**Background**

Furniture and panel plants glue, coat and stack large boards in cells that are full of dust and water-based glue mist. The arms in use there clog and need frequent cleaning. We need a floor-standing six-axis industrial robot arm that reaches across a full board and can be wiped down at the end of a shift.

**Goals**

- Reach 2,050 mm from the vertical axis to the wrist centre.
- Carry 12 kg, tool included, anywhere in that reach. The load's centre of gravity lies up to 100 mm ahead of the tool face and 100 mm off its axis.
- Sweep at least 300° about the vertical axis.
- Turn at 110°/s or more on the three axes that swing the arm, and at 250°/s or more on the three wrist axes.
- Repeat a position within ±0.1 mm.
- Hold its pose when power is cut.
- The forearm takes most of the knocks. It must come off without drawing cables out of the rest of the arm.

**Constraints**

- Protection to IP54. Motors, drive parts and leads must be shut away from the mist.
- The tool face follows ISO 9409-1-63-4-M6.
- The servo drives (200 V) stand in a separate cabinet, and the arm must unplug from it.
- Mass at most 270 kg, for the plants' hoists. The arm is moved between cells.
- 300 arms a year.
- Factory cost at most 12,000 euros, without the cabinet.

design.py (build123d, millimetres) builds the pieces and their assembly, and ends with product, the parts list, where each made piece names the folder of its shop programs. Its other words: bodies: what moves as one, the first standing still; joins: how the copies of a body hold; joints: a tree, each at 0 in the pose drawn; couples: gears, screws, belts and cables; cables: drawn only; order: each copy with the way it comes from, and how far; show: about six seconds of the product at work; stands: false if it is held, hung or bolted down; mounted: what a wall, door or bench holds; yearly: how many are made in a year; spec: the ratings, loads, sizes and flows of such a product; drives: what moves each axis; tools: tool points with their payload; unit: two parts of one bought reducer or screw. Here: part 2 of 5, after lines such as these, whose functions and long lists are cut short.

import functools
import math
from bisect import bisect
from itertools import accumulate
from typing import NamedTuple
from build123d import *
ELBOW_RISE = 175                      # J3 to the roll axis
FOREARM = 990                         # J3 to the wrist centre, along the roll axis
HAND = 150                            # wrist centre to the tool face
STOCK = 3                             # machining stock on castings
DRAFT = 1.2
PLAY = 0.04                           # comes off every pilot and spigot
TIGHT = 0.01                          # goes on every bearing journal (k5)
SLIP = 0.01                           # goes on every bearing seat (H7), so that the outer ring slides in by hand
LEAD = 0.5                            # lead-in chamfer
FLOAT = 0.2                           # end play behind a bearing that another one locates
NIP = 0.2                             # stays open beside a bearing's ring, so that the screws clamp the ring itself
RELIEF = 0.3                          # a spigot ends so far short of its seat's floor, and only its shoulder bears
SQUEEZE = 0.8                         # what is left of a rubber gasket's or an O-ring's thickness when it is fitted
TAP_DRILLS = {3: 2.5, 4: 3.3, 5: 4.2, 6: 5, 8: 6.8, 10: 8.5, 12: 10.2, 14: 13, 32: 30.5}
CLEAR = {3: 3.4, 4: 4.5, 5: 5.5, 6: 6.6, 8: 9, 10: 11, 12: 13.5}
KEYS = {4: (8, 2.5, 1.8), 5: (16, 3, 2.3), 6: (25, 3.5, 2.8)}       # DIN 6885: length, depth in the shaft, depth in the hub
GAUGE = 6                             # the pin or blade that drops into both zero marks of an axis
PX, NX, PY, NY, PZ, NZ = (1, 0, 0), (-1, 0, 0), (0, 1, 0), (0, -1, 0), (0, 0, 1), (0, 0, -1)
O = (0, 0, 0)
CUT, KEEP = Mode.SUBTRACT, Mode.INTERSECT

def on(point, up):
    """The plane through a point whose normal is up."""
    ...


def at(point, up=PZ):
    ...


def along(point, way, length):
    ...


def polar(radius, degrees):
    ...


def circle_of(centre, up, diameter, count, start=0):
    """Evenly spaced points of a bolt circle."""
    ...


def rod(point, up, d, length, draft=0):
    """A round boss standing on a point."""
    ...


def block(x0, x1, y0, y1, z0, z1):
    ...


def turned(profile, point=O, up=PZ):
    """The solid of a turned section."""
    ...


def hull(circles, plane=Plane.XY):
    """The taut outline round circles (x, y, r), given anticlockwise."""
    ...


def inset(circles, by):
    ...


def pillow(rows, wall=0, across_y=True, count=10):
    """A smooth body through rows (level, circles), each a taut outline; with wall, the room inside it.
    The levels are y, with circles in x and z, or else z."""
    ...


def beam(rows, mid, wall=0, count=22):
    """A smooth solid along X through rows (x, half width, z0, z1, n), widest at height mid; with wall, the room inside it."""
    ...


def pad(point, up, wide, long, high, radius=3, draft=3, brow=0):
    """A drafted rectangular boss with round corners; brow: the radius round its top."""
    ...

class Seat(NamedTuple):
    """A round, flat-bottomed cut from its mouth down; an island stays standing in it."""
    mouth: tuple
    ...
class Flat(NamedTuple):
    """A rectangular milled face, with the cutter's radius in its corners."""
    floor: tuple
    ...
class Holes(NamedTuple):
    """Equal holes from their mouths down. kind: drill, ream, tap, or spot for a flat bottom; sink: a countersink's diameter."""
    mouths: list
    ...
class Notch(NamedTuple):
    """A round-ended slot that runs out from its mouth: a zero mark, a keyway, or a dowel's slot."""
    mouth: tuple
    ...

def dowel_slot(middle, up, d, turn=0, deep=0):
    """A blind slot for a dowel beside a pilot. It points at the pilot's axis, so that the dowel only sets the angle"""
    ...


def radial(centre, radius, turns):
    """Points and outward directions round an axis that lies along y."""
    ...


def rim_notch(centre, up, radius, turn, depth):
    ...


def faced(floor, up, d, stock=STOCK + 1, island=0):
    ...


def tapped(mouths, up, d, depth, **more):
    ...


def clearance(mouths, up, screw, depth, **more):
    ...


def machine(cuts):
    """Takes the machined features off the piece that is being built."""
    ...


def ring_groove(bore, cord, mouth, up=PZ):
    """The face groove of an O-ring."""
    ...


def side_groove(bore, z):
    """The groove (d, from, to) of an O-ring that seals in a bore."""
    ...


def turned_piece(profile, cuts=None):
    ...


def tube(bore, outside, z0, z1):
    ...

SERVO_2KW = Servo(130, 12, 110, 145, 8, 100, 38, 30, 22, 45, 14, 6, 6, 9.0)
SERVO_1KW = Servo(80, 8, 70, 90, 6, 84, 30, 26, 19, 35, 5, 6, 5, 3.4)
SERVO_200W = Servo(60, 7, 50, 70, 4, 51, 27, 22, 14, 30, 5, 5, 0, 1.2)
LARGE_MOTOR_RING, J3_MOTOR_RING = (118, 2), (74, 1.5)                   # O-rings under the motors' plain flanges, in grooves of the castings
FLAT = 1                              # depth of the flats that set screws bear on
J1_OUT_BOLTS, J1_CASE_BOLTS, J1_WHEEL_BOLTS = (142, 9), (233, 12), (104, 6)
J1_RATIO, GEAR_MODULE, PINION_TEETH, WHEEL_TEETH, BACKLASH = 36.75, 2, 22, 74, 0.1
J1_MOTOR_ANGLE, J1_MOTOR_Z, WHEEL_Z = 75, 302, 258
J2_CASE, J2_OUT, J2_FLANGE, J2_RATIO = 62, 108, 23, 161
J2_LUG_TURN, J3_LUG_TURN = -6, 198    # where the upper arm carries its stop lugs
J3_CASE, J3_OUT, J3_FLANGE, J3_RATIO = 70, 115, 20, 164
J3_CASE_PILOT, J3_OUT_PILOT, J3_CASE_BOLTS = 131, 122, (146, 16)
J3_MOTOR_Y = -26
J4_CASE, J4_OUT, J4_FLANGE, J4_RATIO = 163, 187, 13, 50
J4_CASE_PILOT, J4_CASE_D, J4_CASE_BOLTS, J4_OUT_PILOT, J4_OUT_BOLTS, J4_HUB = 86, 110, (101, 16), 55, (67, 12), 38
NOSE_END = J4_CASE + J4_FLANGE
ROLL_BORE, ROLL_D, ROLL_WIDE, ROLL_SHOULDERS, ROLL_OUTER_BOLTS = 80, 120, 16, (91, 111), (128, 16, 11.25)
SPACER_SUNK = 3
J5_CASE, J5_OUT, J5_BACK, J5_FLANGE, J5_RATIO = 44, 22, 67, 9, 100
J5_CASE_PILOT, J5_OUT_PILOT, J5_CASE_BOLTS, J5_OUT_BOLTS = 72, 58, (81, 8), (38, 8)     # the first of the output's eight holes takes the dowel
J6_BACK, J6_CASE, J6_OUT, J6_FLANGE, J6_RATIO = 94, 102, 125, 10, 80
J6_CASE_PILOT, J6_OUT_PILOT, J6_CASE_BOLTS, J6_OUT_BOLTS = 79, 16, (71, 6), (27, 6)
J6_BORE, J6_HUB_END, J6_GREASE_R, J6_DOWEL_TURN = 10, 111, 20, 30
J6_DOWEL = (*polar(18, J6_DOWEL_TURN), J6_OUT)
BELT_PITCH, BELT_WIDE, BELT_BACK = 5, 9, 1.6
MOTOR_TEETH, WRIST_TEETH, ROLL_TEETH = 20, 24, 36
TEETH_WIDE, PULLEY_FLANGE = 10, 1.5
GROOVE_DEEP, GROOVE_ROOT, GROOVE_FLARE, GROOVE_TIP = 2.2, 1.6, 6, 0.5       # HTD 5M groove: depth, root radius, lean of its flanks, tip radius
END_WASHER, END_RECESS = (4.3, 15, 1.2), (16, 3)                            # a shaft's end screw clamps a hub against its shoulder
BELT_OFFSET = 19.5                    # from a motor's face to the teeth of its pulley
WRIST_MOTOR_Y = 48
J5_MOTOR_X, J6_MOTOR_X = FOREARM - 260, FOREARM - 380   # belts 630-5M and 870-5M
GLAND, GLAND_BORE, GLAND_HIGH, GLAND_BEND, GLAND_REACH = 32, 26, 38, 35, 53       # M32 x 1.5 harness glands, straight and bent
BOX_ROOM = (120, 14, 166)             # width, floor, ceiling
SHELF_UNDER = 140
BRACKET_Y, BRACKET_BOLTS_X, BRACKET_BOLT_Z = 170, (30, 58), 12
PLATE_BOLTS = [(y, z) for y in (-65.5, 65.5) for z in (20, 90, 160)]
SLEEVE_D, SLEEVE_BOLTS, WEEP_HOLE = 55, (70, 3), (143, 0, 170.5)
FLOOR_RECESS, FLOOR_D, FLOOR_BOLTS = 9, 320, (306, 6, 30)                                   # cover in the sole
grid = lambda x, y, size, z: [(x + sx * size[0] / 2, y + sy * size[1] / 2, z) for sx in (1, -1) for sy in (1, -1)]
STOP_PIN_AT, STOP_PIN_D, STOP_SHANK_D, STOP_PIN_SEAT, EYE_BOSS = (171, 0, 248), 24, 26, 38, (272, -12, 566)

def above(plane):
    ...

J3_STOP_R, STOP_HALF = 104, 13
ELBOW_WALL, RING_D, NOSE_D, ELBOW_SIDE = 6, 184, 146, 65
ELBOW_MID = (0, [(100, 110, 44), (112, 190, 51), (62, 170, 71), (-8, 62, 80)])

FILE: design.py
ELBOW_NEAR = [ELBOW_MID,
              (-35, [(94, 110, 42), (108, 189, 49), (62, 170, 68), (-8, 62, 78)]),
              (-57, [(76, 106, 38), (97, 186, 43), (60, 168, 62), (-6, 62, 73)]),
              (-ELBOW_SIDE, [(66, 100, 33), (92, 183, 35), (58, 166, 53), (-4, 62, 65)])]
ELBOW_FAR = [ELBOW_MID,
             (26, [(99, 116, 42), (111, 189, 49), (61, 171, 69), (-5, 90, 63.5)]),
             (50, [(101, 136, 35), (108, 186, 44), (58, 174, 61), (-3, 115, 49)]),
             (ELBOW_SIDE + 2, [(103, 150, 30), (106, 184, 38), (56, 176, 54), (-1, 126, 43)])]
ELBOW_HATCH = inset(ELBOW_FAR[-1][1], 12)
HATCH_BOLTS = [(x + c, z + s) for (x, z, r), turns in zip(ELBOW_HATCH, ((-60,), (60,), (110,), (150, 270))) for c, s in (polar(r + 6, t) for t in turns)]
HATCH_Y, DOME_SEAT_Y, J3_ROOM_Y, SPIGOT_D, SPIGOT_END, WELL_D = 64, 22, -44, 134, 40, 120
SPIGOT_RING_Y, DOME_SCREW_IN = 28, 12.5                                                     # the dome's screw holes stop short of the O-ring
SPIGOT_GROOVE = side_groove(SPIGOT_D, SPIGOT_RING_Y)
SIDE_PORT, SIDE_PORT_D, SIDE_PORT_SUNK = (112, -80, 179), 44, 19
NOSE_CORE, NOSE_MOUTH, NOSE_ROOM, NOSE_WALL_X, PORT_CORE, J3_ROOM_D = 80, 104, 126, 146, 38, 122   # cast openings
ELBOW_RIBS = [(8, 196), (-5, 183), (-14, 170), (-20, 157)]                                   # rear end x, z
TOP_BOSSES = [(x, y, 250) for x in (83, 149) for y in (-24, 24)]
THROAT_PAD, THROAT_TURN = (116, 0, 65), -48
HARNESS_ENTRY = (-92, 0, 96)
J3_LUG = [(*polar(J3_STOP_R, turn), r) for turn, r in ((34, 13), (60, 9))]
J3_LUG_TIP = 95
BRACKET_SEAT, BRACKET_SEAT_Y, J4_BRACKET_BOLTS = (62, 176), -50, [(50, 165), (72, 165)]
PLUG_BRACKET_BOLTS = [(62, 188), (75, 188)]
ROLL_AXIS = lambda x: (x, 0, ELBOW_RISE)
DOME_SCREW_TURNS = (160, 250, 340)
ELBOW_CUTS = {
    "ring face": faced((0, -J3_CASE, 0), NY, RING_D, J3_LUG_TIP + 1 - J3_CASE),
    "J3 case seat": Seat((0, -J3_CASE, 0), NY, J3_CASE_PILOT, 24, LEAD),                    # bored on past the carrier, which turns in it
    "J3 case screws": tapped(circle_of((0, -J3_CASE, 0), NY, *J3_CASE_BOLTS), NY, 6, 17),
    "port recess": Seat(SIDE_PORT, NY, 52, SIDE_PORT_SUNK, 1),
    "port bore": Seat(along(SIDE_PORT, PY, SIDE_PORT_SUNK), NY, SIDE_PORT_D, 12),
    "hatch face": Flat((50, HATCH_Y, 157), PY, 206, 162, 10),
    "hatch screws": tapped([(x, HATCH_Y, z) for x, z in HATCH_BOLTS], PY, 4, 8),
    "bracket seat": Flat((BRACKET_SEAT[0], BRACKET_SEAT_Y, BRACKET_SEAT[1]), PY, 45, 43, STOCK + 1),
    "bracket screws": tapped([(x, BRACKET_SEAT_Y, z) for x, z in J4_BRACKET_BOLTS], PY, 5, 9),
    "plug bracket screws": tapped([(x, BRACKET_SEAT_Y, z) for x, z in PLUG_BRACKET_BOLTS], PY, 4, 9),
    "dome seat": faced((0, DOME_SEAT_Y, 0), PY, 160, 44, SPIGOT_D - 0.2),
    "J3 motor face": faced((0, J3_MOTOR_Y, 0), PY, 112),
    "J3 motor bore": Seat((0, J3_ROOM_Y, 0), NY, SERVO_1KW.pilot, J3_MOTOR_Y + STOCK + 1 - J3_ROOM_Y),
    "J3 motor seat": Seat((0, J3_MOTOR_Y, 0), PY, SERVO_1KW.pilot, 4, LEAD),
    "J3 motor groove": ring_groove(*J3_MOTOR_RING, (0, J3_MOTOR_Y, 0), PY),
    "J3 motor screws": tapped(SERVO_1KW.holes((0, J3_MOTOR_Y, 0), PY), PY, 6, 12),
    "J3 grease inlet": tapped([(50, J3_MOTOR_Y, 0)], PY, 6, 20, through=True),
    "nose face": faced(ROLL_AXIS(NOSE_END), PX, NOSE_D + 14),
    "spacer seat": Seat(ROLL_AXIS(NOSE_END), PX, ROLL_D + 0.4, SPACER_SUNK, LEAD),
    "J4 flange recess": Seat(ROLL_AXIS(NOSE_END - SPACER_SUNK), PX, J4_CASE_D + 1, J4_FLANGE - SPACER_SUNK, LEAD),
    "J4 case seat": Seat(ROLL_AXIS(J4_CASE), PX, J4_CASE_PILOT, J4_CASE - NOSE_WALL_X + 2, LEAD),
    "J4 case screws": tapped(circle_of(ROLL_AXIS(J4_CASE), PX, *J4_CASE_BOLTS), PX, 4, 13),
    "mount screws": tapped(circle_of(ROLL_AXIS(NOSE_END), PX, *ROLL_OUTER_BOLTS), PX, 4, 13),
    "J3 zero mark": rim_notch((0, -J3_CASE - STOCK, 0), NY, RING_D / 2 - 1.5, 90 + J3_LUG_TURN, STOCK + 6),
    "J4 zero mark": Notch((NOSE_END, NOSE_D / 2, ELBOW_RISE), PX, PY, 6),
    "entry face": faced(HARNESS_ENTRY, NX, 68),
    "gland": tapped([HARNESS_ENTRY], NX, GLAND, 36, through=True),
    "tool clamp screws": tapped(TOP_BOSSES, PZ, 6, 9),
    **{"throat clamp screws": tapped([along(mouth, NY, y) for y in (12, 29)], up, 4, 6, above=1) for mouth, up in radial(THROAT_PAD, 6.5, [THROAT_TURN])},
    **{f"dome screw {k + 1}": tapped([p], up, 4, 9, through=True) for k, (p, up) in enumerate(radial((0, DOME_SEAT_Y + DOME_SCREW_IN, 0), SPIGOT_D / 2, DOME_SCREW_TURNS))},
}


@functools.cache
def elbow_outside():
    with BuildPart() as body:
        add(pillow(ELBOW_NEAR, count=8))
        add(pillow(ELBOW_FAR, count=8))
        add(turned([(0, -J3_CASE - STOCK), (RING_D - 4, -J3_CASE - STOCK), (RING_D, 0), (RING_D - 1, DOME_SEAT_Y + 1, 5), (SPIGOT_D + 7, DOME_SEAT_Y + 1),
                    (SPIGOT_D + 6, SPIGOT_END), (0, SPIGOT_END)], O, PY))
        add(turned([(0, 96), (112, 96), (NOSE_D - 13, 122), (NOSE_D - 4, 146), (NOSE_D, 166), (NOSE_D, NOSE_END + STOCK), (0, NOSE_END + STOCK)], ROLL_AXIS(0), PX))
        add(rod(along(SIDE_PORT, PY, 40), NY, 69, 40, 2))
        fillet(body.edges(Select.NEW), 5)
        fillet(body.edges().filter_by_position(Axis.Y, SIDE_PORT[1] - 0.1, SIDE_PORT[1] + 0.1), 3)    # the port's lip
        for x, z in ELBOW_RIBS:
            add(pillow([(-54, [(x + 4, z, 5.6), (90, z, 5.6)]), (-69, [(x + 4, z, 3), (90, z, 3)])]))
        add([pad((x, 0, z - 12), (0, math.copysign(1, y), 0), 24, 25, 36, 5, 1.5, 3) for x, y, z in TOP_BOSSES])
        add(pad(O, PZ, 14, 16, 38, 3, 1.5, 2).moved(at(THROAT_PAD, NY) * Rot(0, 0, THROAT_TURN)))
        add(pillow([(-45, inset(J3_LUG, -2.5)), (-J3_LUG_TIP, J3_LUG)]))                    # J3 stop
        add(pillow([(y, [(*polar(J3_STOP_R - 9, turn), r) for turn in (35, 58)]) for y, r in ((-45, 10), (-J3_CASE - 2, 9))]))
        add([pad((HARNESS_ENTRY[0] + 14, 0, HARNESS_ENTRY[2]), up, 33, 48, 23, 6, 1.5) for up in (PY, NY)])
        add(turned([(0, 0), (J3_ROOM_D, 0), (J3_ROOM_D + 3, 30), (0, 30)], (0, J3_ROOM_Y, 0), NY), mode=CUT) # room for the J3 reducer
    return body.part


@functools.cache
def elbow_room():
    with BuildPart() as room:
        add(pillow(ELBOW_NEAR, ELBOW_WALL, count=8))
        add(pillow(ELBOW_FAR, ELBOW_WALL, count=8))
        add(block(-100, NOSE_WALL_X, -70, HATCH_Y - 13, -30, 260), mode=KEEP)
        add(rod((0, J3_MOTOR_Y + STOCK, 0), NY, 166, 60), mode=CUT)
        add(rod((0, 12, 0), PY, 170, 70), mode=CUT)
        add(rod((0, J3_MOTOR_Y + STOCK, 0), PY, WELL_D, 90))
        add(turned([(0, 110), (100, 110), (NOSE_ROOM - 4, 128), (NOSE_ROOM, NOSE_WALL_X, 4), (NOSE_CORE, NOSE_WALL_X), (NOSE_CORE, J4_CASE + STOCK),
                    (NOSE_MOUTH, J4_CASE + STOCK), (NOSE_MOUTH, NOSE_END + STOCK), (0, NOSE_END + STOCK)], ROLL_AXIS(0), PX)
            - above(on((0, HATCH_Y - ELBOW_WALL, 0), PY)))                                  # a full wall stays under the hatch's gasket
        add(pillow([(40, ELBOW_HATCH), (ELBOW_SIDE + 3, ELBOW_HATCH)]))
        add(pad((BRACKET_SEAT[0], -62, BRACKET_SEAT[1]), PY, 42, 40, 62 + BRACKET_SEAT_Y + STOCK, 6, 0), mode=CUT)
        add([rod((x, y, z - 20), PZ, 16, 20) for x, y, z in TOP_BOSSES], mode=CUT)
        add(rod(along(SIDE_PORT, PY, 26), NY, 62, 18), mode=CUT)
        add(rod(along(SIDE_PORT, PY, 34), NY, PORT_CORE, 34))
    return room.part


def make_elbow_housing():
    with BuildPart() as elbow:
        add(elbow_outside())
        add(elbow_room(), mode=CUT)
        machine(ELBOW_CUTS)
        add(turned(tube(SPIGOT_GROOVE[0], SPIGOT_D + 1, *SPIGOT_GROOVE[1:]), O, PY), mode=CUT)
    return elbow.part


# ================================================================ fork and side covers
TUBE_END, FORK_HALF, FORK_HIGH, TIP_R = 365, 58, 48, 55
FORK_TAIL = [(TUBE_END - STOCK, 55.5, -55.5, 55.5, 2), (374, 57.5, -57.5, 57.5, 2), (386, 62.5, -63, 63, 2), (402, 64, -65, 65, 2), (470, 63, -61, 61, 2.8),
             (560, 58, -53, 53, 3.4), (650, 50, -45, 45, 3.6)]
COVER_TAIL, CROTCH, TINE_IN, BOSS_IN, TAIL_BAND = 468, 866, 51, 33.5, 118
FORK_ROOM, FORK_WEB = (486, 856, 38), 4                                                     # from, to, half height
# The sides are webs, open only where the J5 cables pass and where each motor goes in: side, from, to
FORK_WINDOWS = [(-1, FORK_ROOM[0], J6_MOTOR_X - 56), (1, J6_MOTOR_X - 58, J6_MOTOR_X + 58), (-1, J5_MOTOR_X - 75, J5_MOTOR_X + 58)]
TUBE_SPIGOT, TUBE_SEAT, TUBE_BOLTS, TAIL_BORE = 90, 5, (72, 8, 22.5), 46
J5_MARK_TURN = 25
PLATE_SPAN, PLATE_BOLT_Z = 45, 30     # motor plate screws, each side of a motor
COVER_BOLTS = [(x, e * 43.3) for x in (490, 590, 690, 790, 890) for e in (1, -1)] + [(FOREARM + c, s) for c, s in (polar(50.3, t) for t in (-67, 0, 67))] + [(432, 0)]
plate_bolts = lambda x, y: [(x + e * PLATE_SPAN, y, s * PLATE_BOLT_Z) for e in (1, -1) for s in (1, -1)]
FORK_CUTS = {
    "tail face": faced((TUBE_END, 0, 0), NX, 126),
    "tube seat": Seat((TUBE_END, 0, 0), NX, TUBE_SPIGOT, TUBE_SEAT, LEAD),
    "tube screws": tapped(circle_of((TUBE_END + TUBE_SEAT, 0, 0), NX, *TUBE_BOLTS), NX, 6, 14),
    "tube dowel": Holes([(TUBE_END + TUBE_SEAT, TUBE_BOLTS[0] / 2, 0)], NX, 6, 9, "ream"),
    "zero mark": rim_notch((FOREARM, FORK_HALF, 0), PY, TIP_R, J5_MARK_TURN, FORK_HALF - BOSS_IN),
}
for side, s, motor_x in (("right", -1, J5_MOTOR_X), ("left", 1, J6_MOTOR_X)):
    FORK_CUTS |= {
        f"{side} cover face": Flat((710, s * FORK_HALF, 0), (0, s, 0), 692, 128, 8),
        f"{side} tip recess": Seat((FOREARM, s * FORK_HALF, 0), (0, s, 0), 91, FORK_HALF - J5_CASE, LEAD),
        f"{side} tip bore": Seat((FOREARM, s * J5_CASE, 0), (0, s, 0), J5_CASE_PILOT, 12, LEAD),
        f"{side} tip screws": tapped(circle_of((FOREARM, s * J5_CASE, 0), (0, s, 0), *J5_CASE_BOLTS), (0, s, 0), 3, 12, through=True),
        f"{side} plate seat": Flat((motor_x, s * WRIST_MOTOR_Y, 0), (0, s, 0), 122, 75, FORK_HALF - WRIST_MOTOR_Y, 6),
        f"{side} plate screws": tapped(plate_bolts(motor_x, s * WRIST_MOTOR_Y), (0, s, 0), 4, 10),
        f"{side} cover screws": tapped([(x, s * FORK_HALF, z) for x, z in COVER_BOLTS], (0, s, 0), 3, 8),
    }


def cover_outline():
    """The side of the fork: a bar with a round tail that swells into the tip."""
    with BuildSketch() as outline:
        with Locations(((COVER_TAIL + FOREARM - 20) / 2, 0)):
            SlotCenterToCenter(FOREARM - 20 - COVER_TAIL, 2 * FORK_HIGH)
        with Locations((FOREARM, 0)):
            Circle(TIP_R)
        fillet([v for v in outline.vertices() if FOREARM - 40 < v.X < FOREARM - 15], 70)
    return outline.sketch


@functools.cache
def fork_outside():
    with BuildPart() as gap:
        for up in (PZ, NZ):
            add(pad((CROTCH + 150, 0, 0), up, 300, 2 * TINE_IN - 1, 70, 14, -DRAFT))
        for s in (1, -1):
            add(rod((FOREARM, s * BOSS_IN, 0), (0, s, 0), 2 * TIP_R + 0.4, 30), mode=CUT)
        for up in (PZ, NZ):
            add(pad((FOREARM, 0, 0), up, 130, 2 * BOSS_IN, 70, 3, -1))
    with BuildPart() as body:
        extrude(Plane.XZ * cover_outline(), amount=FORK_HALF + STOCK, both=True)
        add(beam(FORK_TAIL, 0, count=24))
        add(rod((TUBE_END - STOCK, 0, 0), PX, TAIL_BAND, 24))
        add(gap.part, mode=CUT)
    return body.part


@functools.cache
def fork_room():
    start, end, half = FORK_ROOM
    inside = FORK_HALF - FORK_WEB
    with BuildPart() as room:
        add(pad(((start + end) / 2, -inside, 0), PY, end - start, 2 * half, 2 * inside, 14, 0))
        add([pad(((x0 + x1) / 2, 0, 0), (0, s, 0), x1 - x0, 2 * half, 66, 14, 0) for s, x0, x1 in FORK_WINDOWS])
        add(turned([(0, TUBE_END - STOCK), (TAIL_BORE, TUBE_END - STOCK), (TAIL_BORE, 392), (88, 392, 8), (88, 470), (72, 505), (0, 505)], O, PX))
        for x in (J5_MOTOR_X, J6_MOTOR_X):
            for px, _, pz in plate_bolts(x, 0):
                add(pad((px, -70, pz + math.copysign(3, pz)), PY, 16, 20, 140, 6, 0), mode=CUT)
    return room.part


def make_fork():
    with BuildPart() as fork:
        add(fork_outside())
        add(fork_room(), mode=CUT)
        machine(FORK_CUTS)
    return fork.part


# The cover lies on z = 0 with its crown up.
COVER_FLANGE, COVER_STOCK = 4, 2
CROWN = [(0, [(478, 0, 39), (FOREARM, 0, 39.5)]), (12, [(520, 0, 37), (FOREARM, 0, 37)]),
         (22, [(580, 0, 34), (FOREARM, 0, 34)]), (26, [(630, 0, 27), (FOREARM, 0, 27)])]
CROWN_INSIDE = [(-3, [(479, 0, 35.5), (FOREARM, 0, 36)]), (8, [(521, 0, 34), (FOREARM, 0, 34)]),
                (18, [(581, 0, 31), (FOREARM, 0, 31)]), (22, [(630, 0, 25), (FOREARM, 0, 25)])]
COVER_CUTS = {
    "seal face": Flat((732, 0, 0), NZ, 646, 128, STOCK),
    "reducer relief": Seat((FOREARM, 0, 0), NZ, 73, 1),                                     # clears the step of the J5 case, so that the cover bears on its gasket
    "screws": clearance([(x, y, COVER_FLANGE) for x, y in COVER_BOLTS], PZ, 3, COVER_FLANGE + 0.2, sink=6.8),
}


@functools.cache
def cover_outside():
    with BuildPart() as cover:
        extrude(Plane.XY.offset(-COVER_STOCK) * cover_outline(), amount=COVER_FLANGE + COVER_STOCK)
        chamfer(cover.faces().sort_by(Axis.Z)[-1].edges(), 0.8)
        add(pillow(CROWN, across_y=False, count=8))
        fillet(cover.edges(Select.NEW), 2)
    return cover.part


def cover_room():
    return pillow(CROWN_INSIDE, across_y=False, count=8)


def make_side_cover():
    with BuildPart() as cover:
        add(cover_outside())
        add(cover_room(), mode=CUT)
        machine(COVER_CUTS)
    return cover.part


# ================================================================ wrist housing
BARREL_R, BARREL_HALF, WRIST_NOSE_D, WRIST_NOSE_END = 46, 31, 96, 122
TRUNNION_PILOT, TRUNNION_BOLTS, GEAR_BACK, FIRST_BEARING = 50, (60, 6, 30), 24, 27
WRIST_FLOOR, GEAR_CORE, SHAFT_CORE, J6_CORE = -16, 44, 19, 54
SHAFT_BEARING, NOSE_BEARING = (12, 28, 8), (12, 32, 10)                                     # 6001 and 6201: bore, outside, width
NOSE_PLAY = 0.15                      # between the 6201 and the J6 case, which seats on its flange
LAST_BEARING = J6_BACK - NOSE_BEARING[2] - NOSE_PLAY                                        # the 6201 locates the nose shaft, and its 6001 floats
GREASE_X, GREASE_Y = 82, WRIST_NOSE_D / 2 - 3
J5_DOWEL, *J5_OUT_HOLES = circle_of((0, -J5_OUT, 0), NY, *J5_OUT_BOLTS)
WRIST_CUTS = {
    "right face": faced((0, -BARREL_HALF, 0), NY, 114),
    "J5 output seat": Seat((0, -BARREL_HALF, 0), NY, J5_OUT_PILOT, BARREL_HALF - J5_OUT, LEAD),
    "J5 output screws": clearance(J5_OUT_HOLES, NY, 5, 7),
    "J5 dowel": Holes([J5_DOWEL], NY, 5, 7, "ream", True),
    "gear inlet plug": tapped([(-BARREL_R, 0, 0)], NX, 6, 22, through=True),
    "gear outlet plug": tapped([(0, 0, BARREL_R)], PZ, 6, 22, through=True),
    "zero mark": Holes([radial((0, BARREL_HALF, 0), TIP_R, [J5_MARK_TURN])[0][0]], PY, GAUGE, 6, "ream"),
    "left face": faced((0, BARREL_HALF, 0), PY, 118),
    "gear room": Seat((0, BARREL_HALF, 0), PY, TRUNNION_PILOT, BARREL_HALF - WRIST_FLOOR, LEAD),
    "trunnion screws": tapped(circle_of((0, BARREL_HALF, 0), PY, *TRUNNION_BOLTS), PY, 4, 9),
    "nose face": faced((WRIST_NOSE_END, 0, 0), PX, 110),
    "J6 case seat": Seat((WRIST_NOSE_END, 0, 0), PX, J6_CASE_PILOT, WRIST_NOSE_END - J6_CASE, LEAD),
    "J6 back room": Seat((J6_CASE, 0, 0), PX, 62, J6_CASE - J6_BACK + FLOAT),
    "shaft hole": Holes([(J6_BACK, 0, 0)], PX, 24, J6_BACK - 18, "spot"),
    "bearing seat": Seat((J6_BACK - FLOAT, 0, 0), PX, NOSE_BEARING[1] + SLIP, J6_BACK - FLOAT - LAST_BEARING, LEAD),
    "bearing bore": Seat((LAST_BEARING, 0, 0), PX, SHAFT_BEARING[1] + SLIP, LAST_BEARING - 19, LEAD),
    "J6 case screws": tapped(circle_of((J6_CASE, 0, 0), PX, *J6_CASE_BOLTS), PX, 3, 10),
    "J6 grease ways": Holes([(J6_BACK - FLOAT, s * J6_GREASE_R, 0) for s in (1, -1)], PX, 4, J6_BACK - FLOAT - GREASE_X),
}
for side, s in (("right", -1), ("left", 1)):        # inlet and outlet of the J6 reducer's grease
    WRIST_CUTS |= {
        f"{side} grease seat": Holes([(GREASE_X, s * WRIST_NOSE_D / 2, 0)], (0, s, 0), 12, WRIST_NOSE_D / 2 - GREASE_Y, "spot"),
        f"{side} grease way": Holes([(GREASE_X, s * GREASE_Y, 0)], (0, s, 0), TAP_DRILLS[6], GREASE_Y - J6_GREASE_R + 1.5),
        f"{side} grease plug": tapped([(GREASE_X, s * GREASE_Y, 0)], (0, s, 0), 6, 10),
    }


@functools.cache
def wrist_outside():
    outline = [(0, 0, BARREL_R), (46, 0, 36)]
    with BuildPart() as body:
        for s in (1, -1):
            add(pillow([(0, outline), (s * (BARREL_HALF + 2), inset(outline, 1))]))
        add(turned([(0, 40), (58, 40), (61, 57), (72, 62), (WRIST_NOSE_D - 4, 69), (WRIST_NOSE_D, 73), (WRIST_NOSE_D, WRIST_NOSE_END + STOCK),
                    (0, WRIST_NOSE_END + STOCK)], O, PX))
    return body.part


@functools.cache
def wrist_room():
    with BuildPart() as room:
        add(turned([(0, WRIST_FLOOR + STOCK), (GEAR_CORE, WRIST_FLOOR + STOCK, 3), (GEAR_CORE, BARREL_HALF + 2), (0, BARREL_HALF + 2)], O, PY))
        add(turned([(0, 0), (SHAFT_CORE, 0), (SHAFT_CORE, J6_BACK + STOCK), (J6_CORE, J6_BACK + STOCK, 3), (J6_CORE, WRIST_NOSE_END + STOCK),
                    (0, WRIST_NOSE_END + STOCK)], O, PX))
    return room.part


def make_wrist_housing():
    with BuildPart() as wrist:
        add(wrist_outside())
        add(wrist_room(), mode=CUT)
        machine(WRIST_CUTS)
    return wrist.part


# ================================================================ turned pieces
# Sections are (diameter, z) with a chamfer as the third number; z is measured as the joint's sizes are.
def sideways(d, z, turns):
    """Mouths and directions of radial holes in a piece that is turned about z."""
    return [((*polar(d / 2, t), z), (*polar(1, t), 0)) for t in turns]


def set_screw_holes(d, z, turns, screw, depth):
    return {f"set screw {k + 1}": tapped([mouth], up, screw, depth, through=True) for k, (mouth, up) in enumerate(sideways(d, z, turns))}


def shaft_flat(d, z0, z1):
    return Flat((d / 2 - FLAT, 0, (z0 + z1) / 2), PX, d + 8, z1 - z0, FLAT + 1, 1.5)


SLEEVE_FOOT, SLEEVE_TOP, SLEEVE_BORE = 124, J1_MOTOR_Z - 1, 49                              # the harness turns freely in it, with a bush at each end; it ends below the J1 motor's flange
J1_SLEEVE = [(SLEEVE_BORE, SLEEVE_FOOT, 1), (SLEEVE_D, SLEEVE_FOOT, LEAD), (SLEEVE_D, SHELF_UNDER - 4), (84, SHELF_UNDER - 4, LEAD), (84, SHELF_UNDER),
             (SLEEVE_D - PLAY, SHELF_UNDER), (SLEEVE_D - PLAY, SLEEVE_TOP, 1), (SLEEVE_BORE, SLEEVE_TOP, 1)]
J1_SLEEVE_CUTS = {"screws": clearance(circle_of((0, 0, SHELF_UNDER - 4), NZ, *SLEEVE_BOLTS), NZ, 5, 5)}
SLEEVE_RING_Z = 150
SLEEVE_GROOVE = side_groove(SLEEVE_D, SLEEVE_RING_Z)
# The stop pin's plain shank takes the blow; its thread only keeps it in. J1's peak torque bends it with 450 MPa; a crash at full speed and reach
# sets it over by 17 degrees, which takes up the 520 J, and it is then changed
PIN_SHANK, PIN_THREAD, PIN_COLLAR = STOP_PIN_SEAT - 2, (STOP_PIN_SEAT + 1, STOP_PIN_SEAT + 16), 34
STOP_PIN = [(0, -57), (STOP_PIN_D, -57, 1), (STOP_PIN_D, -6, 1.5), (PIN_COLLAR, -6, LEAD), (PIN_COLLAR, 0), (STOP_SHANK_D - PLAY, 0),
            (STOP_SHANK_D - PLAY, PIN_SHANK, LEAD), (9.4, PIN_SHANK), (9.4, PIN_THREAD[0]), (12, PIN_THREAD[0]), (12, PIN_THREAD[1], 1.2), (0, PIN_THREAD[1])]
STOP_PIN_CUTS = {f"flat {k + 1}": Flat((s * 15, 0, -3), (s, 0, 0), 28, 14, 3, 4) for k, s in enumerate((1, -1))}
SHROUD_TURNS = (90, 210, 330)
J2_SHROUD = [(244.2, J2_CASE, LEAD), (260, J2_CASE, LEAD), (260, 88, 1), (251, 88), (250, 95), (230, 138, LEAD), (222, 138, LEAD), (244.2, 94)]
J2_SHROUD_CUTS = set_screw_holes(260, 74, SHROUD_TURNS, 5, 9) | {"lock screw": tapped([mouth], up, 5, 9, through=True) for mouth, up in sideways(260, 74, [300])}
J3_SHROUD = [(159.2, J3_CASE, LEAD), (174, J3_CASE, LEAD), (174, 92, 1), (166, 92), (165, 98), (150, 128, LEAD), (143, 128, LEAD), (159.2, 97)]
J3_SHROUD_CUTS = set_screw_holes(174, 80, SHROUD_TURNS, 5, 9)
COLLAR_FACE, TUBE_FLANGE, COLLAR_D, TUBE_D, TUBE_BORE, J4_SLEEVE_BOLTS, J4_SLEEVE_D = 221, 228, 144, 110, 96, (40, 3), 27
# Under the collar's skirt the mount clamps the crossed-roller bearing's outer ring on the spacer, which the J4 case's flange centres
MOUNT_D, MOUNT_SUNK, ROLL_FACE = 136, 4, J4_OUT + ROLL_WIDE
MOUNT_END = ROLL_FACE + 6
ROLL_SPACER = [(J4_CASE_D + PLAY, NOSE_END - SPACER_SUNK, LEAD), (ROLL_D - PLAY, NOSE_END - SPACER_SUNK, LEAD), (ROLL_D - PLAY, J4_OUT, LEAD), (ROLL_SHOULDERS[1], J4_OUT, LEAD),
               (ROLL_SHOULDERS[1], NOSE_END + 1), (J4_CASE_D + PLAY, NOSE_END)]
ROLL_MOUNT = [(ROLL_D + SLIP, NOSE_END + NIP, LEAD), (MOUNT_D, NOSE_END + NIP, LEAD), (MOUNT_D, MOUNT_END, LEAD), (ROLL_SHOULDERS[1], MOUNT_END, LEAD),
              (ROLL_SHOULDERS[1], ROLL_FACE), (ROLL_D + SLIP, ROLL_FACE)]
ROLL_MOUNT_CUTS = {
    "heads": Holes(circle_of((0, 0, MOUNT_END), PZ, *ROLL_OUTER_BOLTS), PZ, 9, MOUNT_SUNK, "spot"),
    "screws": clearance(circle_of((0, 0, MOUNT_END - MOUNT_SUNK), PZ, *ROLL_OUTER_BOLTS), PZ, 4, MOUNT_END - MOUNT_SUNK - NOSE_END + 1),
}
# The collar's pilot fills the inner ring, which its screws clamp against the J4 output; their heads bear on a steel washer
SKIRT_END, SKIRT_BORE, PILOT_END, COLLAR_END, COLLAR_WASHER = NOSE_END + 2, MOUNT_D + 2, J4_OUT + NIP, COLLAR_FACE + 5, (52, 84)
J4_DOWEL = (*polar(J4_OUT_BOLTS[0] / 2, 180 / J4_OUT_BOLTS[1]), 0)
COLLAR = [(SKIRT_BORE, SKIRT_END, LEAD), (COLLAR_D, SKIRT_END, 1), (COLLAR_D, COLLAR_FACE, LEAD), (TUBE_BORE - 2 * PLAY, COLLAR_FACE),
          (TUBE_BORE - 2 * PLAY, COLLAR_END, LEAD), (J4_SLEEVE_D, COLLAR_END, LEAD), (J4_SLEEVE_D, J4_OUT + 5), (J4_OUT_PILOT, J4_OUT + 5), (J4_OUT_PILOT, PILOT_END, LEAD),
          (SKIRT_BORE, PILOT_END)]
# The tube's screws lean outward on a conical seat, so that a straight driver passes the screw cover and the fork
COLLAR_BOLTS, SCREW_LEAN, HEAD_ROOM, COLLAR_DOWEL = (124, 12), 10, 137, (*polar(61, 15), COLLAR_FACE)
screw_seat = lambda d: TUBE_FLANGE + (HEAD_ROOM - d) / 2 * math.tan(math.radians(SCREW_LEAN))
SCREW_GRIP = (screw_seat(COLLAR_BOLTS[0]) - COLLAR_FACE) / math.cos(math.radians(SCREW_LEAN))
TUBE_SCREWS = [((*polar(COLLAR_BOLTS[0] / 2, turn), screw_seat(COLLAR_BOLTS[0])), (*polar(out, turn), rise))
               for rise, out in [polar(1, SCREW_LEAN)] for turn in range(0, 360, 360 // COLLAR_BOLTS[1])]

COLLAR_CUTS = {
    "bearing pilot": Seat((0, 0, PILOT_END), NZ, SKIRT_BORE, ROLL_FACE - PILOT_END, island=ROLL_BORE - SLIP),
    "bearing relief": Seat((0, 0, ROLL_FACE), NZ, SKIRT_BORE, MOUNT_END + 1 - ROLL_FACE, island=ROLL_SHOULDERS[0]),
    "zero mark": Notch((NOSE_D / 2, 0, SKIRT_END), NZ, PX, 6),
    "output screws": clearance(circle_of((0, 0, COLLAR_END), PZ, *J4_OUT_BOLTS), PZ, 6, COLLAR_END - J4_OUT + 1),
    "output dowel": Holes([along(J4_DOWEL, PZ, PILOT_END)], NZ, 5, 7, "ream"),
    "sleeve screws": tapped(circle_of((0, 0, COLLAR_END), PZ, *J4_SLEEVE_BOLTS), PZ, 3, 8),
    "dowel": Holes([COLLAR_DOWEL], PZ, 4, 6, "ream"),
    **{f"tube screw {k + 1}": tapped([along(seat, up, -SCREW_GRIP)], up, 5, 12, through=True) for k, (seat, up) in enumerate(TUBE_SCREWS)},
}
TUBE_TIP = TUBE_END + TUBE_SEAT - RELIEF
FOREARM_TUBE = [(TUBE_BORE, COLLAR_FACE, LEAD), (COLLAR_D, COLLAR_FACE, LEAD), (COLLAR_D, TUBE_FLANGE), (HEAD_ROOM, TUBE_FLANGE), (TUBE_D, screw_seat(TUBE_D)),
                (TUBE_D, TUBE_END, LEAD), (TUBE_SPIGOT - PLAY, TUBE_END), (TUBE_SPIGOT - PLAY, TUBE_TIP, LEAD), (TAIL_BORE, TUBE_TIP, 1),
                (TAIL_BORE, TUBE_END - 20, 1), (TUBE_BORE, TUBE_END - 20)]
FOREARM_TUBE_CUTS = {
    "collar dowel": Holes([COLLAR_DOWEL], NZ, 4, 9.5, "ream", True),
    "fork screws": clearance(circle_of((0, 0, TUBE_TIP), PZ, *TUBE_BOLTS), PZ, 6, 26),
    "fork dowel": Holes([(TUBE_BOLTS[0] / 2, 0, TUBE_TIP)], PZ, 6, 9, "ream"),
    **{f"collar screw {k + 1}": clearance([seat], up, 5, 9.5) for k, (seat, up) in enumerate(TUBE_SCREWS)},
}
SCREW_COVER = [(HEAD_ROOM, TUBE_FLANGE), (COLLAR_D, TUBE_FLANGE), (COLLAR_D, 236), (138, 238), (124, 241), (113, 254), (TUBE_D + 0.6, 254), (TUBE_D + 0.6, 235.5, LEAD),
               (HEAD_ROOM, 235.5)]
COVER_SCREW_Z, COVER_FLAT_D, COVER_FLAT = 244, 120, (5.5, 4, 3)                             # a small flat in the cone starts each drill square: depth, length, cutter
SCREW_COVER_CUTS = {
    **{f"flat {k + 1}": Notch(along(along(mouth, out, COVER_FLAT[2] / 2), way, -COVER_FLAT[1] / 2), PZ, way, *COVER_FLAT)
       for k, (mouth, out) in enumerate(sideways(COVER_FLAT_D, COVER_SCREW_Z + 3, SHROUD_TURNS)) for way in [(-out[1], out[0], 0)]},
    **set_screw_holes(COVER_FLAT_D, COVER_SCREW_Z, SHROUD_TURNS, 3, 6),
}
J4_SLEEVE = [(22, 116, 1), (J4_SLEEVE_D - 0.1, 116, LEAD), (J4_SLEEVE_D - 0.1, COLLAR_END), (49, COLLAR_END), (49, COLLAR_END + 3, LEAD), (22, COLLAR_END + 3, 1)]
J4_SLEEVE_CUTS = {"screws": clearance(circle_of((0, 0, COLLAR_END + 3), PZ, *J4_SLEEVE_BOLTS), PZ, 3, 4)}
SECOND_BEARING, SUPPORT_BEARING, TRUNNION_END, TRACK_D = 46.5, 43, 64, 16
TRUNNION = [(24, GEAR_BACK), (TRUNNION_PILOT - PLAY, GEAR_BACK, LEAD), (TRUNNION_PILOT - PLAY, BARREL_HALF), (70, BARREL_HALF), (70, BARREL_HALF + 5, LEAD),
            (46, BARREL_HALF + 5), (46, SUPPORT_BEARING), (40 + TIGHT, SUPPORT_BEARING), (40 + TIGHT, FORK_HALF - 1), (38, FORK_HALF), (38, TRUNNION_END, LEAD),
            (SHAFT_BEARING[1] + SLIP, TRUNNION_END, LEAD), (SHAFT_BEARING[1] + SLIP, FIRST_BEARING), (24, FIRST_BEARING)]
CIRCLIP_GROOVE = (29.4, SECOND_BEARING + 8 + FLOAT, SECOND_BEARING + 9.3 + FLOAT)             # DIN 472, 28 x 1.2
TRUNNION_CUTS = {"screws": clearance(circle_of((0, 0, BARREL_HALF + 5), PZ, *TRUNNION_BOLTS), PZ, 4, 6)}
BEARING_CAP = [(62 + SLIP, 41, LEAD), (J5_CASE_PILOT - PLAY, 41, LEAD), (J5_CASE_PILOT - PLAY, J5_CASE), (90, J5_CASE), (90, J5_CASE + J5_FLANGE, LEAD),
               (72, J5_CASE + J5_FLANGE),
               (72, 57.5, LEAD), (56, 57.5), (56, SUPPORT_BEARING + 12.5), (62 + SLIP, SUPPORT_BEARING + 12.5)]       # the J5 reducer locates the wrist
BEARING_CAP_CUTS = {"screws": clearance(circle_of((0, 0, J5_CASE + J5_FLANGE), PZ, *J5_CASE_BOLTS), PZ, 3, 10)}
BELT_Y = WRIST_MOTOR_Y + BELT_OFFSET
PULLEY_SEAT = BELT_Y + TEETH_WIDE + PULLEY_FLANGE - END_RECESS[1]                           # where the end washer bears on a wrist pulley
SHAFT_END, NOSE_SHAFT_END, JOURNAL = PULLEY_SEAT - 0.3, J6_HUB_END - 0.3, SHAFT_BEARING[0] + TIGHT
MITRE_BORE, MITRE_PIN_Z, WRIST_KEY = 8, 18.5, 4
shaft_thread = lambda end: tapped([(0, 0, end)], PZ, 4, 10)
WRIST_KEY_Z = SHAFT_END - KEYS[WRIST_KEY][0] / 2
WRIST_KEYWAY = Notch((6.5, 0, SHAFT_END - KEYS[WRIST_KEY][0] + WRIST_KEY / 2), PX, PZ, KEYS[WRIST_KEY][1] + 0.5, 9, WRIST_KEY)
GEAR_PIN = Holes([(MITRE_BORE / 2, 0, MITRE_PIN_Z)], PX, 3, MITRE_BORE + 0.5, "ream", True)
gear_end = [(0, 9), (MITRE_BORE - 0.02, 9, LEAD), (MITRE_BORE - 0.02, GEAR_BACK), (JOURNAL, GEAR_BACK, 0.3), (JOURNAL, FIRST_BEARING + 8), (15, FIRST_BEARING + 8)]
CROSS_SHAFT = [*gear_end, (15, SECOND_BEARING), (JOURNAL, SECOND_BEARING), (JOURNAL, SHAFT_END, LEAD), (0, SHAFT_END)]
CROSS_SHAFT_CUTS = {"gear pin": GEAR_PIN, "keyway": WRIST_KEYWAY, "end screw": shaft_thread(SHAFT_END)}
NOSE_SHAFT = [*gear_end, (15, LAST_BEARING), (JOURNAL, LAST_BEARING), (JOURNAL, J6_BACK - LEAD, 0.3), (J6_BORE - 0.02, J6_BACK - LEAD),
              (J6_BORE - 0.02, NOSE_SHAFT_END, LEAD), (0, NOSE_SHAFT_END)]
NOSE_SHAFT_CUTS = {"gear pin": GEAR_PIN, "drive flat": shaft_flat(J6_BORE, J6_BACK + 3, NOSE_SHAFT_END + 3), "end screw": shaft_thread(NOSE_SHAFT_END)}
RIM_BACK, FLANGE_BACK, FLANGE_BOSS = HAND - 6, HAND - 14, 76                                # the flange's boss runs inside the nose ring
RING_END, RING_FLOOR, NOSE_SEAL = RIM_BACK - 0.5, FLANGE_BACK - 0.5, FLANGE_BACK - 8
NOSE_RING = [(62, J6_CASE + J6_FLANGE, LEAD), (J6_CASE_PILOT - 0.1, J6_CASE + J6_FLANGE, 0.3), (J6_CASE_PILOT - 0.1, WRIST_NOSE_END + 0.2),
             (82, WRIST_NOSE_END + 0.2), (82, RING_END, LEAD), (FLANGE_BOSS + 2, RING_END, 0.3), (FLANGE_BOSS + 2, RING_FLOOR),
             (62, RING_FLOOR, LEAD), (62, NOSE_SEAL), (58, NOSE_SEAL), (58, NOSE_SEAL - 3), (62, NOSE_SEAL - 3)]
NOSE_RING_CUTS = {
    "heads": Holes(circle_of((0, 0, RING_FLOOR), PZ, *J6_CASE_BOLTS), PZ, 6, 6.5, "spot"),
    "screws": clearance(circle_of((0, 0, RING_FLOOR - 6.5), PZ, *J6_CASE_BOLTS), PZ, 3, 18),
    "zero mark": Notch((39, 0, RING_END), PZ, PX, 3, wide=GAUGE / 2),
}
# The tool face is ISO 9409-1-63-4-M6, with blind holes 10 deep
TOOL_FLANGE = [(0, J6_OUT - 2.5), (J6_OUT_PILOT - PLAY, J6_OUT - 2.5, LEAD), (J6_OUT_PILOT - PLAY, J6_OUT), (50, J6_OUT, 1), (50, FLANGE_BACK),
               (FLANGE_BOSS, FLANGE_BACK, LEAD), (FLANGE_BOSS, RIM_BACK), (80 - PLAY, RIM_BACK, 0.3), (80 - PLAY, HAND, LEAD), (40, HAND, LEAD), (40, HAND - 6), (0, HAND - 6)]
TOOL_FLANGE_CUTS = {
    "heads": Holes(circle_of((0, 0, HAND - 6), PZ, *J6_OUT_BOLTS), PZ, 9, 5.5, "spot"),
    "screws": clearance(circle_of((0, 0, HAND - 11.5), PZ, *J6_OUT_BOLTS), PZ, 5, HAND - 10.5 - J6_OUT),
    "dowel slot": dowel_slot(J6_DOWEL, NZ, 4, J6_DOWEL_TURN, 6),
    "zero mark": Notch((40, 0, HAND), PZ, PX, 6.5, wide=GAUGE / 2),
    "tool screws": tapped(circle_of((0, 0, HAND), PZ, 63, 4, 45), PZ, 6, 10),
    "tool dowel": Holes([(0, 31.5, HAND)], PZ, 6, 10, "ream"),
}


def make_j1_sleeve():
    with BuildPart() as sleeve:
        add(turned_piece(J1_SLEEVE, J1_SLEEVE_CUTS))
        add(turned(tube(SLEEVE_GROOVE[0], SLEEVE_D + 1, *SLEEVE_GROOVE[1:])), mode=CUT)
    return sleeve.part


def make_stop_pin():
    return turned_piece(STOP_PIN, STOP_PIN_CUTS)


def make_j2_shroud():
    return turned_piece(J2_SHROUD, J2_SHROUD_CUTS)


def make_j3_shroud():
    return turned_piece(J3_SHROUD, J3_SHROUD_CUTS)


def make_roll_spacer():
    return turned_piece(ROLL_SPACER)


def make_roll_mount():
    return turned_piece(ROLL_MOUNT, ROLL_MOUNT_CUTS)


def make_collar():
    with BuildPart() as collar:
        add(turned_piece(COLLAR, COLLAR_CUTS))
        pilot_end = collar.edges().filter_by(GeomType.CIRCLE).filter_by_position(Axis.Z, PILOT_END - 0.1, PILOT_END + 0.1)
        chamfer(pilot_end.filter_by(lambda edge: abs(2 * edge.radius - ROLL_BORE) < 1), LEAD)
    return collar.part


def make_forearm_tube():
    return turned_piece(FOREARM_TUBE, FOREARM_TUBE_CUTS)


def make_screw_cover():
    return turned_piece(SCREW_COVER, SCREW_COVER_CUTS)


def make_j4_sleeve():
    return turned_piece(J4_SLEEVE, J4_SLEEVE_CUTS)


def make_trunnion():
    with BuildPart() as trunnion:
        add(turned_piece(TRUNNION, TRUNNION_CUTS))
        add(turned(tube(20, *CIRCLIP_GROOVE)), mode=CUT)
    return trunnion.part


def make_bearing_cap():
    return turned_piece(BEARING_CAP, BEARING_CAP_CUTS)


def make_cross_shaft():
    return turned_piece(CROSS_SHAFT, CROSS_SHAFT_CUTS)


def make_nose_shaft():
    return turned_piece(NOSE_SHAFT, NOSE_SHAFT_CUTS)


def make_nose_ring():
    return turned_piece(NOSE_RING, NOSE_RING_CUTS)


def make_tool_flange():
    return turned_piece(TOOL_FLANGE, TOOL_FLANGE_CUTS)


def flank(module, teeth, backlash, steps=6):
    """Radius and half angle of an involute tooth, from root to tip."""
    pitch = module * teeth / 2
    base, root, tip = pitch * math.cos(math.radians(20)), pitch - 1.25 * module, pitch + module
    involute = lambda r: math.tan(a := math.acos(min(base / r, 1))) - a
    half = lambda r: math.degrees((math.pi * module / 2 - backlash) / (2 * pitch) + involute(pitch) - involute(r))
    return [(r, half(r)) for r in (root + (tip - root) * k / steps for k in range(steps + 1))]


def gear_outline(teeth):
    side = flank(GEAR_MODULE, teeth, BACKLASH)
    (root, wide), (tip, narrow) = side[0], side[-1]
    edges = []
    for k in range(teeth):
        turn, gap = 360 * k / teeth, 180 / teeth
        edges += [Edge.make_spline([Vector(polar(r, turn - a)) for r, a in side]),
                  Edge.make_three_point_arc(*(polar(tip, turn + a) for a in (-narrow, 0, narrow))),
                  Edge.make_spline([Vector(polar(r, turn + a)) for r, a in side[::-1]]),
                  Edge.make_three_point_arc(*(polar(root, turn + a) for a in (wide, gap, 2 * gap - wide)))]
    return Face(Wire(edges))


tip_d = lambda teeth: GEAR_MODULE * (teeth + 2)
WHEEL_WIDE, WHEEL_PILOT, PINION_WIDE, PINION_LONG = 18, 66, 20, 31.5
CENTRE_GEAR = [(WHEEL_PILOT, 0, LEAD), (tip_d(WHEEL_TEETH), 0, LEAD), (tip_d(WHEEL_TEETH), WHEEL_WIDE, LEAD), (70, WHEEL_WIDE), (70, 20), (65 + TIGHT, 20),
               (65 + TIGHT, 30, LEAD),
               (58, 30, LEAD), (58, 4), (WHEEL_PILOT, 4)]
CENTRE_GEAR_CUTS = {
    "heads": Holes(circle_of((0, 0, WHEEL_WIDE), PZ, *J1_WHEEL_BOLTS), PZ, 9.5, 6, "spot"),
    "screws": clearance(circle_of((0, 0, WHEEL_WIDE - 6), PZ, *J1_WHEEL_BOLTS), PZ, 5, 13),
}
PINION = [(SERVO_2KW.shaft + 0.02, 0, LEAD), (tip_d(PINION_TEETH), 0, LEAD), (tip_d(PINION_TEETH), PINION_WIDE, LEAD), (36, PINION_WIDE), (36, PINION_LONG, LEAD),
          (SERVO_2KW.shaft + 0.02, PINION_LONG, LEAD)]


def keyway(bore, key, z0, z1):
    return block(0, bore / 2 + KEYS[key][2], -key / 2, key / 2, z0, z1)


def make_centre_gear():
    with BuildPart() as gear:
        add(turned_piece(CENTRE_GEAR, CENTRE_GEAR_CUTS))
        extrude(gear_outline(WHEEL_TEETH), amount=40, both=True, mode=KEEP)
    return gear.part


def make_pinion():
    with BuildPart() as gear:
        add(turned_piece(PINION))
        extrude(gear_outline(PINION_TEETH), amount=40, both=True, mode=KEEP)
        add(keyway(SERVO_2KW.shaft, SERVO_2KW.key, -1, PINION_LONG + 1), mode=CUT)
    return gear.part


class Pulley(NamedTuple):
    """Teeth from z = 0, then the flange, then the hub with two set screws; one without a hub has a recess for the shaft's end screw."""
    teeth: int
    bore: float
    key: int
    hub: float = 0
    long: float = TEETH_WIDE + PULLEY_FLANGE

    @property
    def d(self):
        return round(self.teeth * BELT_PITCH / math.pi - 1.14, 2)

    @property
    def profile(self):
        back, bore, (recess, deep) = TEETH_WIDE + PULLEY_FLANGE, self.bore + PLAY, END_RECESS
        rim = [(bore, 0, 0.3), (self.d, 0, 0.3), (self.d, TEETH_WIDE), (round(self.d + 5), TEETH_WIDE), (round(self.d + 5), back, 0.3)]
        if self.hub:
            return [*rim, (self.hub, back), (self.hub, self.long, LEAD), (bore, self.long, 0.3)]
        return [*rim, (recess, back, 0.3), (recess, back - deep), (bore, back - deep)]

    @property
    def cuts(self):
        return set_screw_holes(self.hub, SET_SCREW_Z, SET_SCREW_TURNS, 4, (self.hub - self.bore) / 2 + 1.5) if self.hub else {}

    @property
    def flank(self):
        """One side of the groove that lies on x: where its root radius ends, where its tip radius begins, and where that meets the rim."""
        way, across = Vector(polar(1, GROOVE_FLARE)), Vector(polar(1, GROOVE_FLARE + 90))
        foot = Vector(self.d / 2 - GROOVE_DEEP + GROOVE_ROOT, 0) + across * GROOVE_ROOT
        start, reach = foot + across * GROOVE_TIP, self.d / 2 - GROOVE_TIP
        run = math.sqrt(reach ** 2 - start.dot(across) ** 2) - start.dot(way)
        return [(p.X, p.Y) for p in (foot, foot + way * run, (start + way * run) * (self.d / 2 / reach))]


SET_SCREW_Z, SET_SCREW_TURNS = 15.2, (0, 90)
# The motor pulley stops on the shoulder of its shaft.
MOTOR_PULLEY = Pulley(MOTOR_TEETH, SERVO_200W.shaft, SERVO_200W.key, 30, BELT_OFFSET + TEETH_WIDE - SERVO_200W.shoulder)
WRIST_PULLEY, ROLL_PULLEY = Pulley(WRIST_TEETH, 12, WRIST_KEY), Pulley(ROLL_TEETH, J4_HUB, 0, 50, 19)


def pulley(size):
    side = size.flank
    with BuildSketch() as groove:
        with BuildLine():
            ThreePointArc(side[0], (size.d / 2 - GROOVE_DEEP, 0), (side[0][0], -side[0][1]))
            for s in (1, -1):
                foot, shoulder, rim = ((x, s * y) for x, y in side)
                Line(foot, shoulder)
                RadiusArc(shoulder, rim, -s * GROOVE_TIP)
                Polyline(rim, (size.d / 2 + 1, rim[1]), (size.d / 2 + 1, 0))
        make_face()
    with BuildPart() as wheel:
        add(turned_piece(size.profile, size.cuts))
        with BuildSketch():
            with PolarLocations(0, size.teeth):
                add(groove.sketch)
        extrude(amount=TEETH_WIDE, mode=CUT)
        if size.key:
            add(keyway(size.bore, size.key, -1, size.long + 1), mode=CUT)
    return wheel.part


def make_motor_pulley():
    return pulley(MOTOR_PULLEY)


def make_wrist_pulley():
    return pulley(WRIST_PULLEY)


def make_roll_pulley():
    return pulley(ROLL_PULLEY)


# ================================================================ sheet pieces
LUG_THICK, LUG_BEND, LUG_X, LUG_REACH, LUG_LOW, LUG_HIGH, LUG_CORNER = 8, 10, 92, 297, 1, 72, 8
LUG_TOE, LUG_SLOPE_X, LUG_TOE_HIGH = 14, 52, 24
LUG_WINDOW = (247, 36.5, 72, 42)      # distance out, height, length, opening
LUG_CUTS = {"screws": clearance([(x, -BRACKET_Y - LUG_THICK, BRACKET_BOLT_Z) for x in BRACKET_BOLTS_X], NY, 10, LUG_THICK + 1)}


def make_right_bracket():
    inner = BRACKET_Y + LUG_THICK
    with BuildPart() as lug:
        with BuildSketch(Plane.XY.offset(LUG_LOW)) as plan:
            Polygon((LUG_TOE, -inner), (LUG_X - LUG_THICK, -inner), (LUG_X - LUG_THICK, -LUG_REACH), (LUG_X, -LUG_REACH), (LUG_X, -BRACKET_Y),
                    (LUG_TOE, -BRACKET_Y), align=None)
            fillet(plan.vertices().sort_by_distance((LUG_X, -BRACKET_Y))[0], LUG_BEND + LUG_THICK)
            fillet(plan.vertices().sort_by_distance((LUG_X - LUG_THICK, -inner))[0], LUG_BEND)
        extrude(amount=LUG_HIGH - LUG_LOW)
        fillet(lug.edges().filter_by(Axis.X).group_by(Axis.Y)[0], LUG_CORNER)
        with BuildSketch(Plane.XZ.offset(BRACKET_Y)):
            Polygon((LUG_TOE, LUG_TOE_HIGH), (LUG_SLOPE_X, LUG_HIGH), (LUG_TOE, LUG_HIGH), align=None)
        extrude(amount=LUG_THICK, mode=CUT)
        out, high, long, opening = LUG_WINDOW
        add(pad((LUG_X - LUG_THICK, -out, high), PX, long, opening, LUG_THICK, 6, 0), mode=CUT)
        machine(LUG_CUTS)
    return lug.part


def make_left_bracket():
    with BuildPart() as lug:
        add(make_right_bracket().mirror(Plane.XZ))
    return lug.part


# Flat pieces lie on z = 0. Each has a sketch, which the laser follows, and may have drilled holes.
SHEET, TAPPED_SHEET, GASKET, COVER_GASKET = 3, 4, 2, 1
GASKET_GAP, COVER_GAP = SQUEEZE * GASKET, SQUEEZE * COVER_GASKET                            # gaskets stand in these gaps at their free thickness
PLATE_SIZE, PLATE_MIDDLE = (144, 170), 90
CONNECTOR_X, CONNECTOR_FLANGE, CONNECTOR_CUTOUT, CONNECTOR_BOLTS = (-28, 28), (43, 93), (35, 60), (32, 83)   # Han 10 B bulkhead housing
BOARD_SIZE, BOARD_Z, BOARD_BOLTS, BOARD_THICK, STANDOFF, STANDOFF_D = (108, 42), 143, (100, 30), 1.6, 16, 4.2
BATTERY_PLUG, CELL_HOLDERS = (-40, 0), [(-12, 10), (-12, -10)]                                  # pin 1 of each, on the board
HOLDER_PEGS = [(2.75, 6), (49.2, -6)]
CONNECTOR_PLATE_CUTS = {
    "connector screws": tapped([p for x in CONNECTOR_X for p in grid(x, PLATE_MIDDLE, CONNECTOR_BOLTS, TAPPED_SHEET)], PZ, 4, TAPPED_SHEET + 1, through=True),
    "standoffs": Holes(grid(0, BOARD_Z, BOARD_BOLTS, TAPPED_SHEET), PZ, STANDOFF_D, TAPPED_SHEET + 1, "ream", True),
}
MOTOR_PLATE_CUTS = {"motor screws": tapped(SERVO_200W.holes((0, 0, TAPPED_SHEET), PZ), PZ, 4, TAPPED_SHEET + 1, through=True)}


def connector_plate_sketch(gasket=False):
    with BuildSketch() as plate:
        with Locations((0, PLATE_MIDDLE)):
            RectangleRounded(*PLATE_SIZE, 4)
            if gasket:
                RectangleRounded(BOX_ROOM[0], BOX_ROOM[2] - BOX_ROOM[1], 10, mode=CUT)
            else:
                with Locations([(x, 0) for x in CONNECTOR_X]):
                    RectangleRounded(*CONNECTOR_CUTOUT, 2, mode=CUT)
        with Locations(PLATE_BOLTS):
            Circle(CLEAR[5] / 2, mode=CUT)
    return plate.sketch


def hatch_sketch(gasket=False):
    with BuildSketch() as hatch:
        add(Face(hull(ELBOW_FAR[-1][1])))
        if gasket:
            add(Face(hull(ELBOW_HATCH)), mode=CUT)
        with Locations(HATCH_BOLTS):
            Circle(CLEAR[4] / 2, mode=CUT)
    return hatch.sketch


def floor_sketch(gasket=False):
    with BuildSketch() as floor:
        Circle(FLOOR_D / 2)
        if gasket:
            Circle(FLOOR_D / 2 - 14, mode=CUT)
        with PolarLocations(FLOOR_BOLTS[0] / 2, *FLOOR_BOLTS[1:]):
            Circle(CLEAR[5] / 2, mode=CUT)
    return floor.sketch
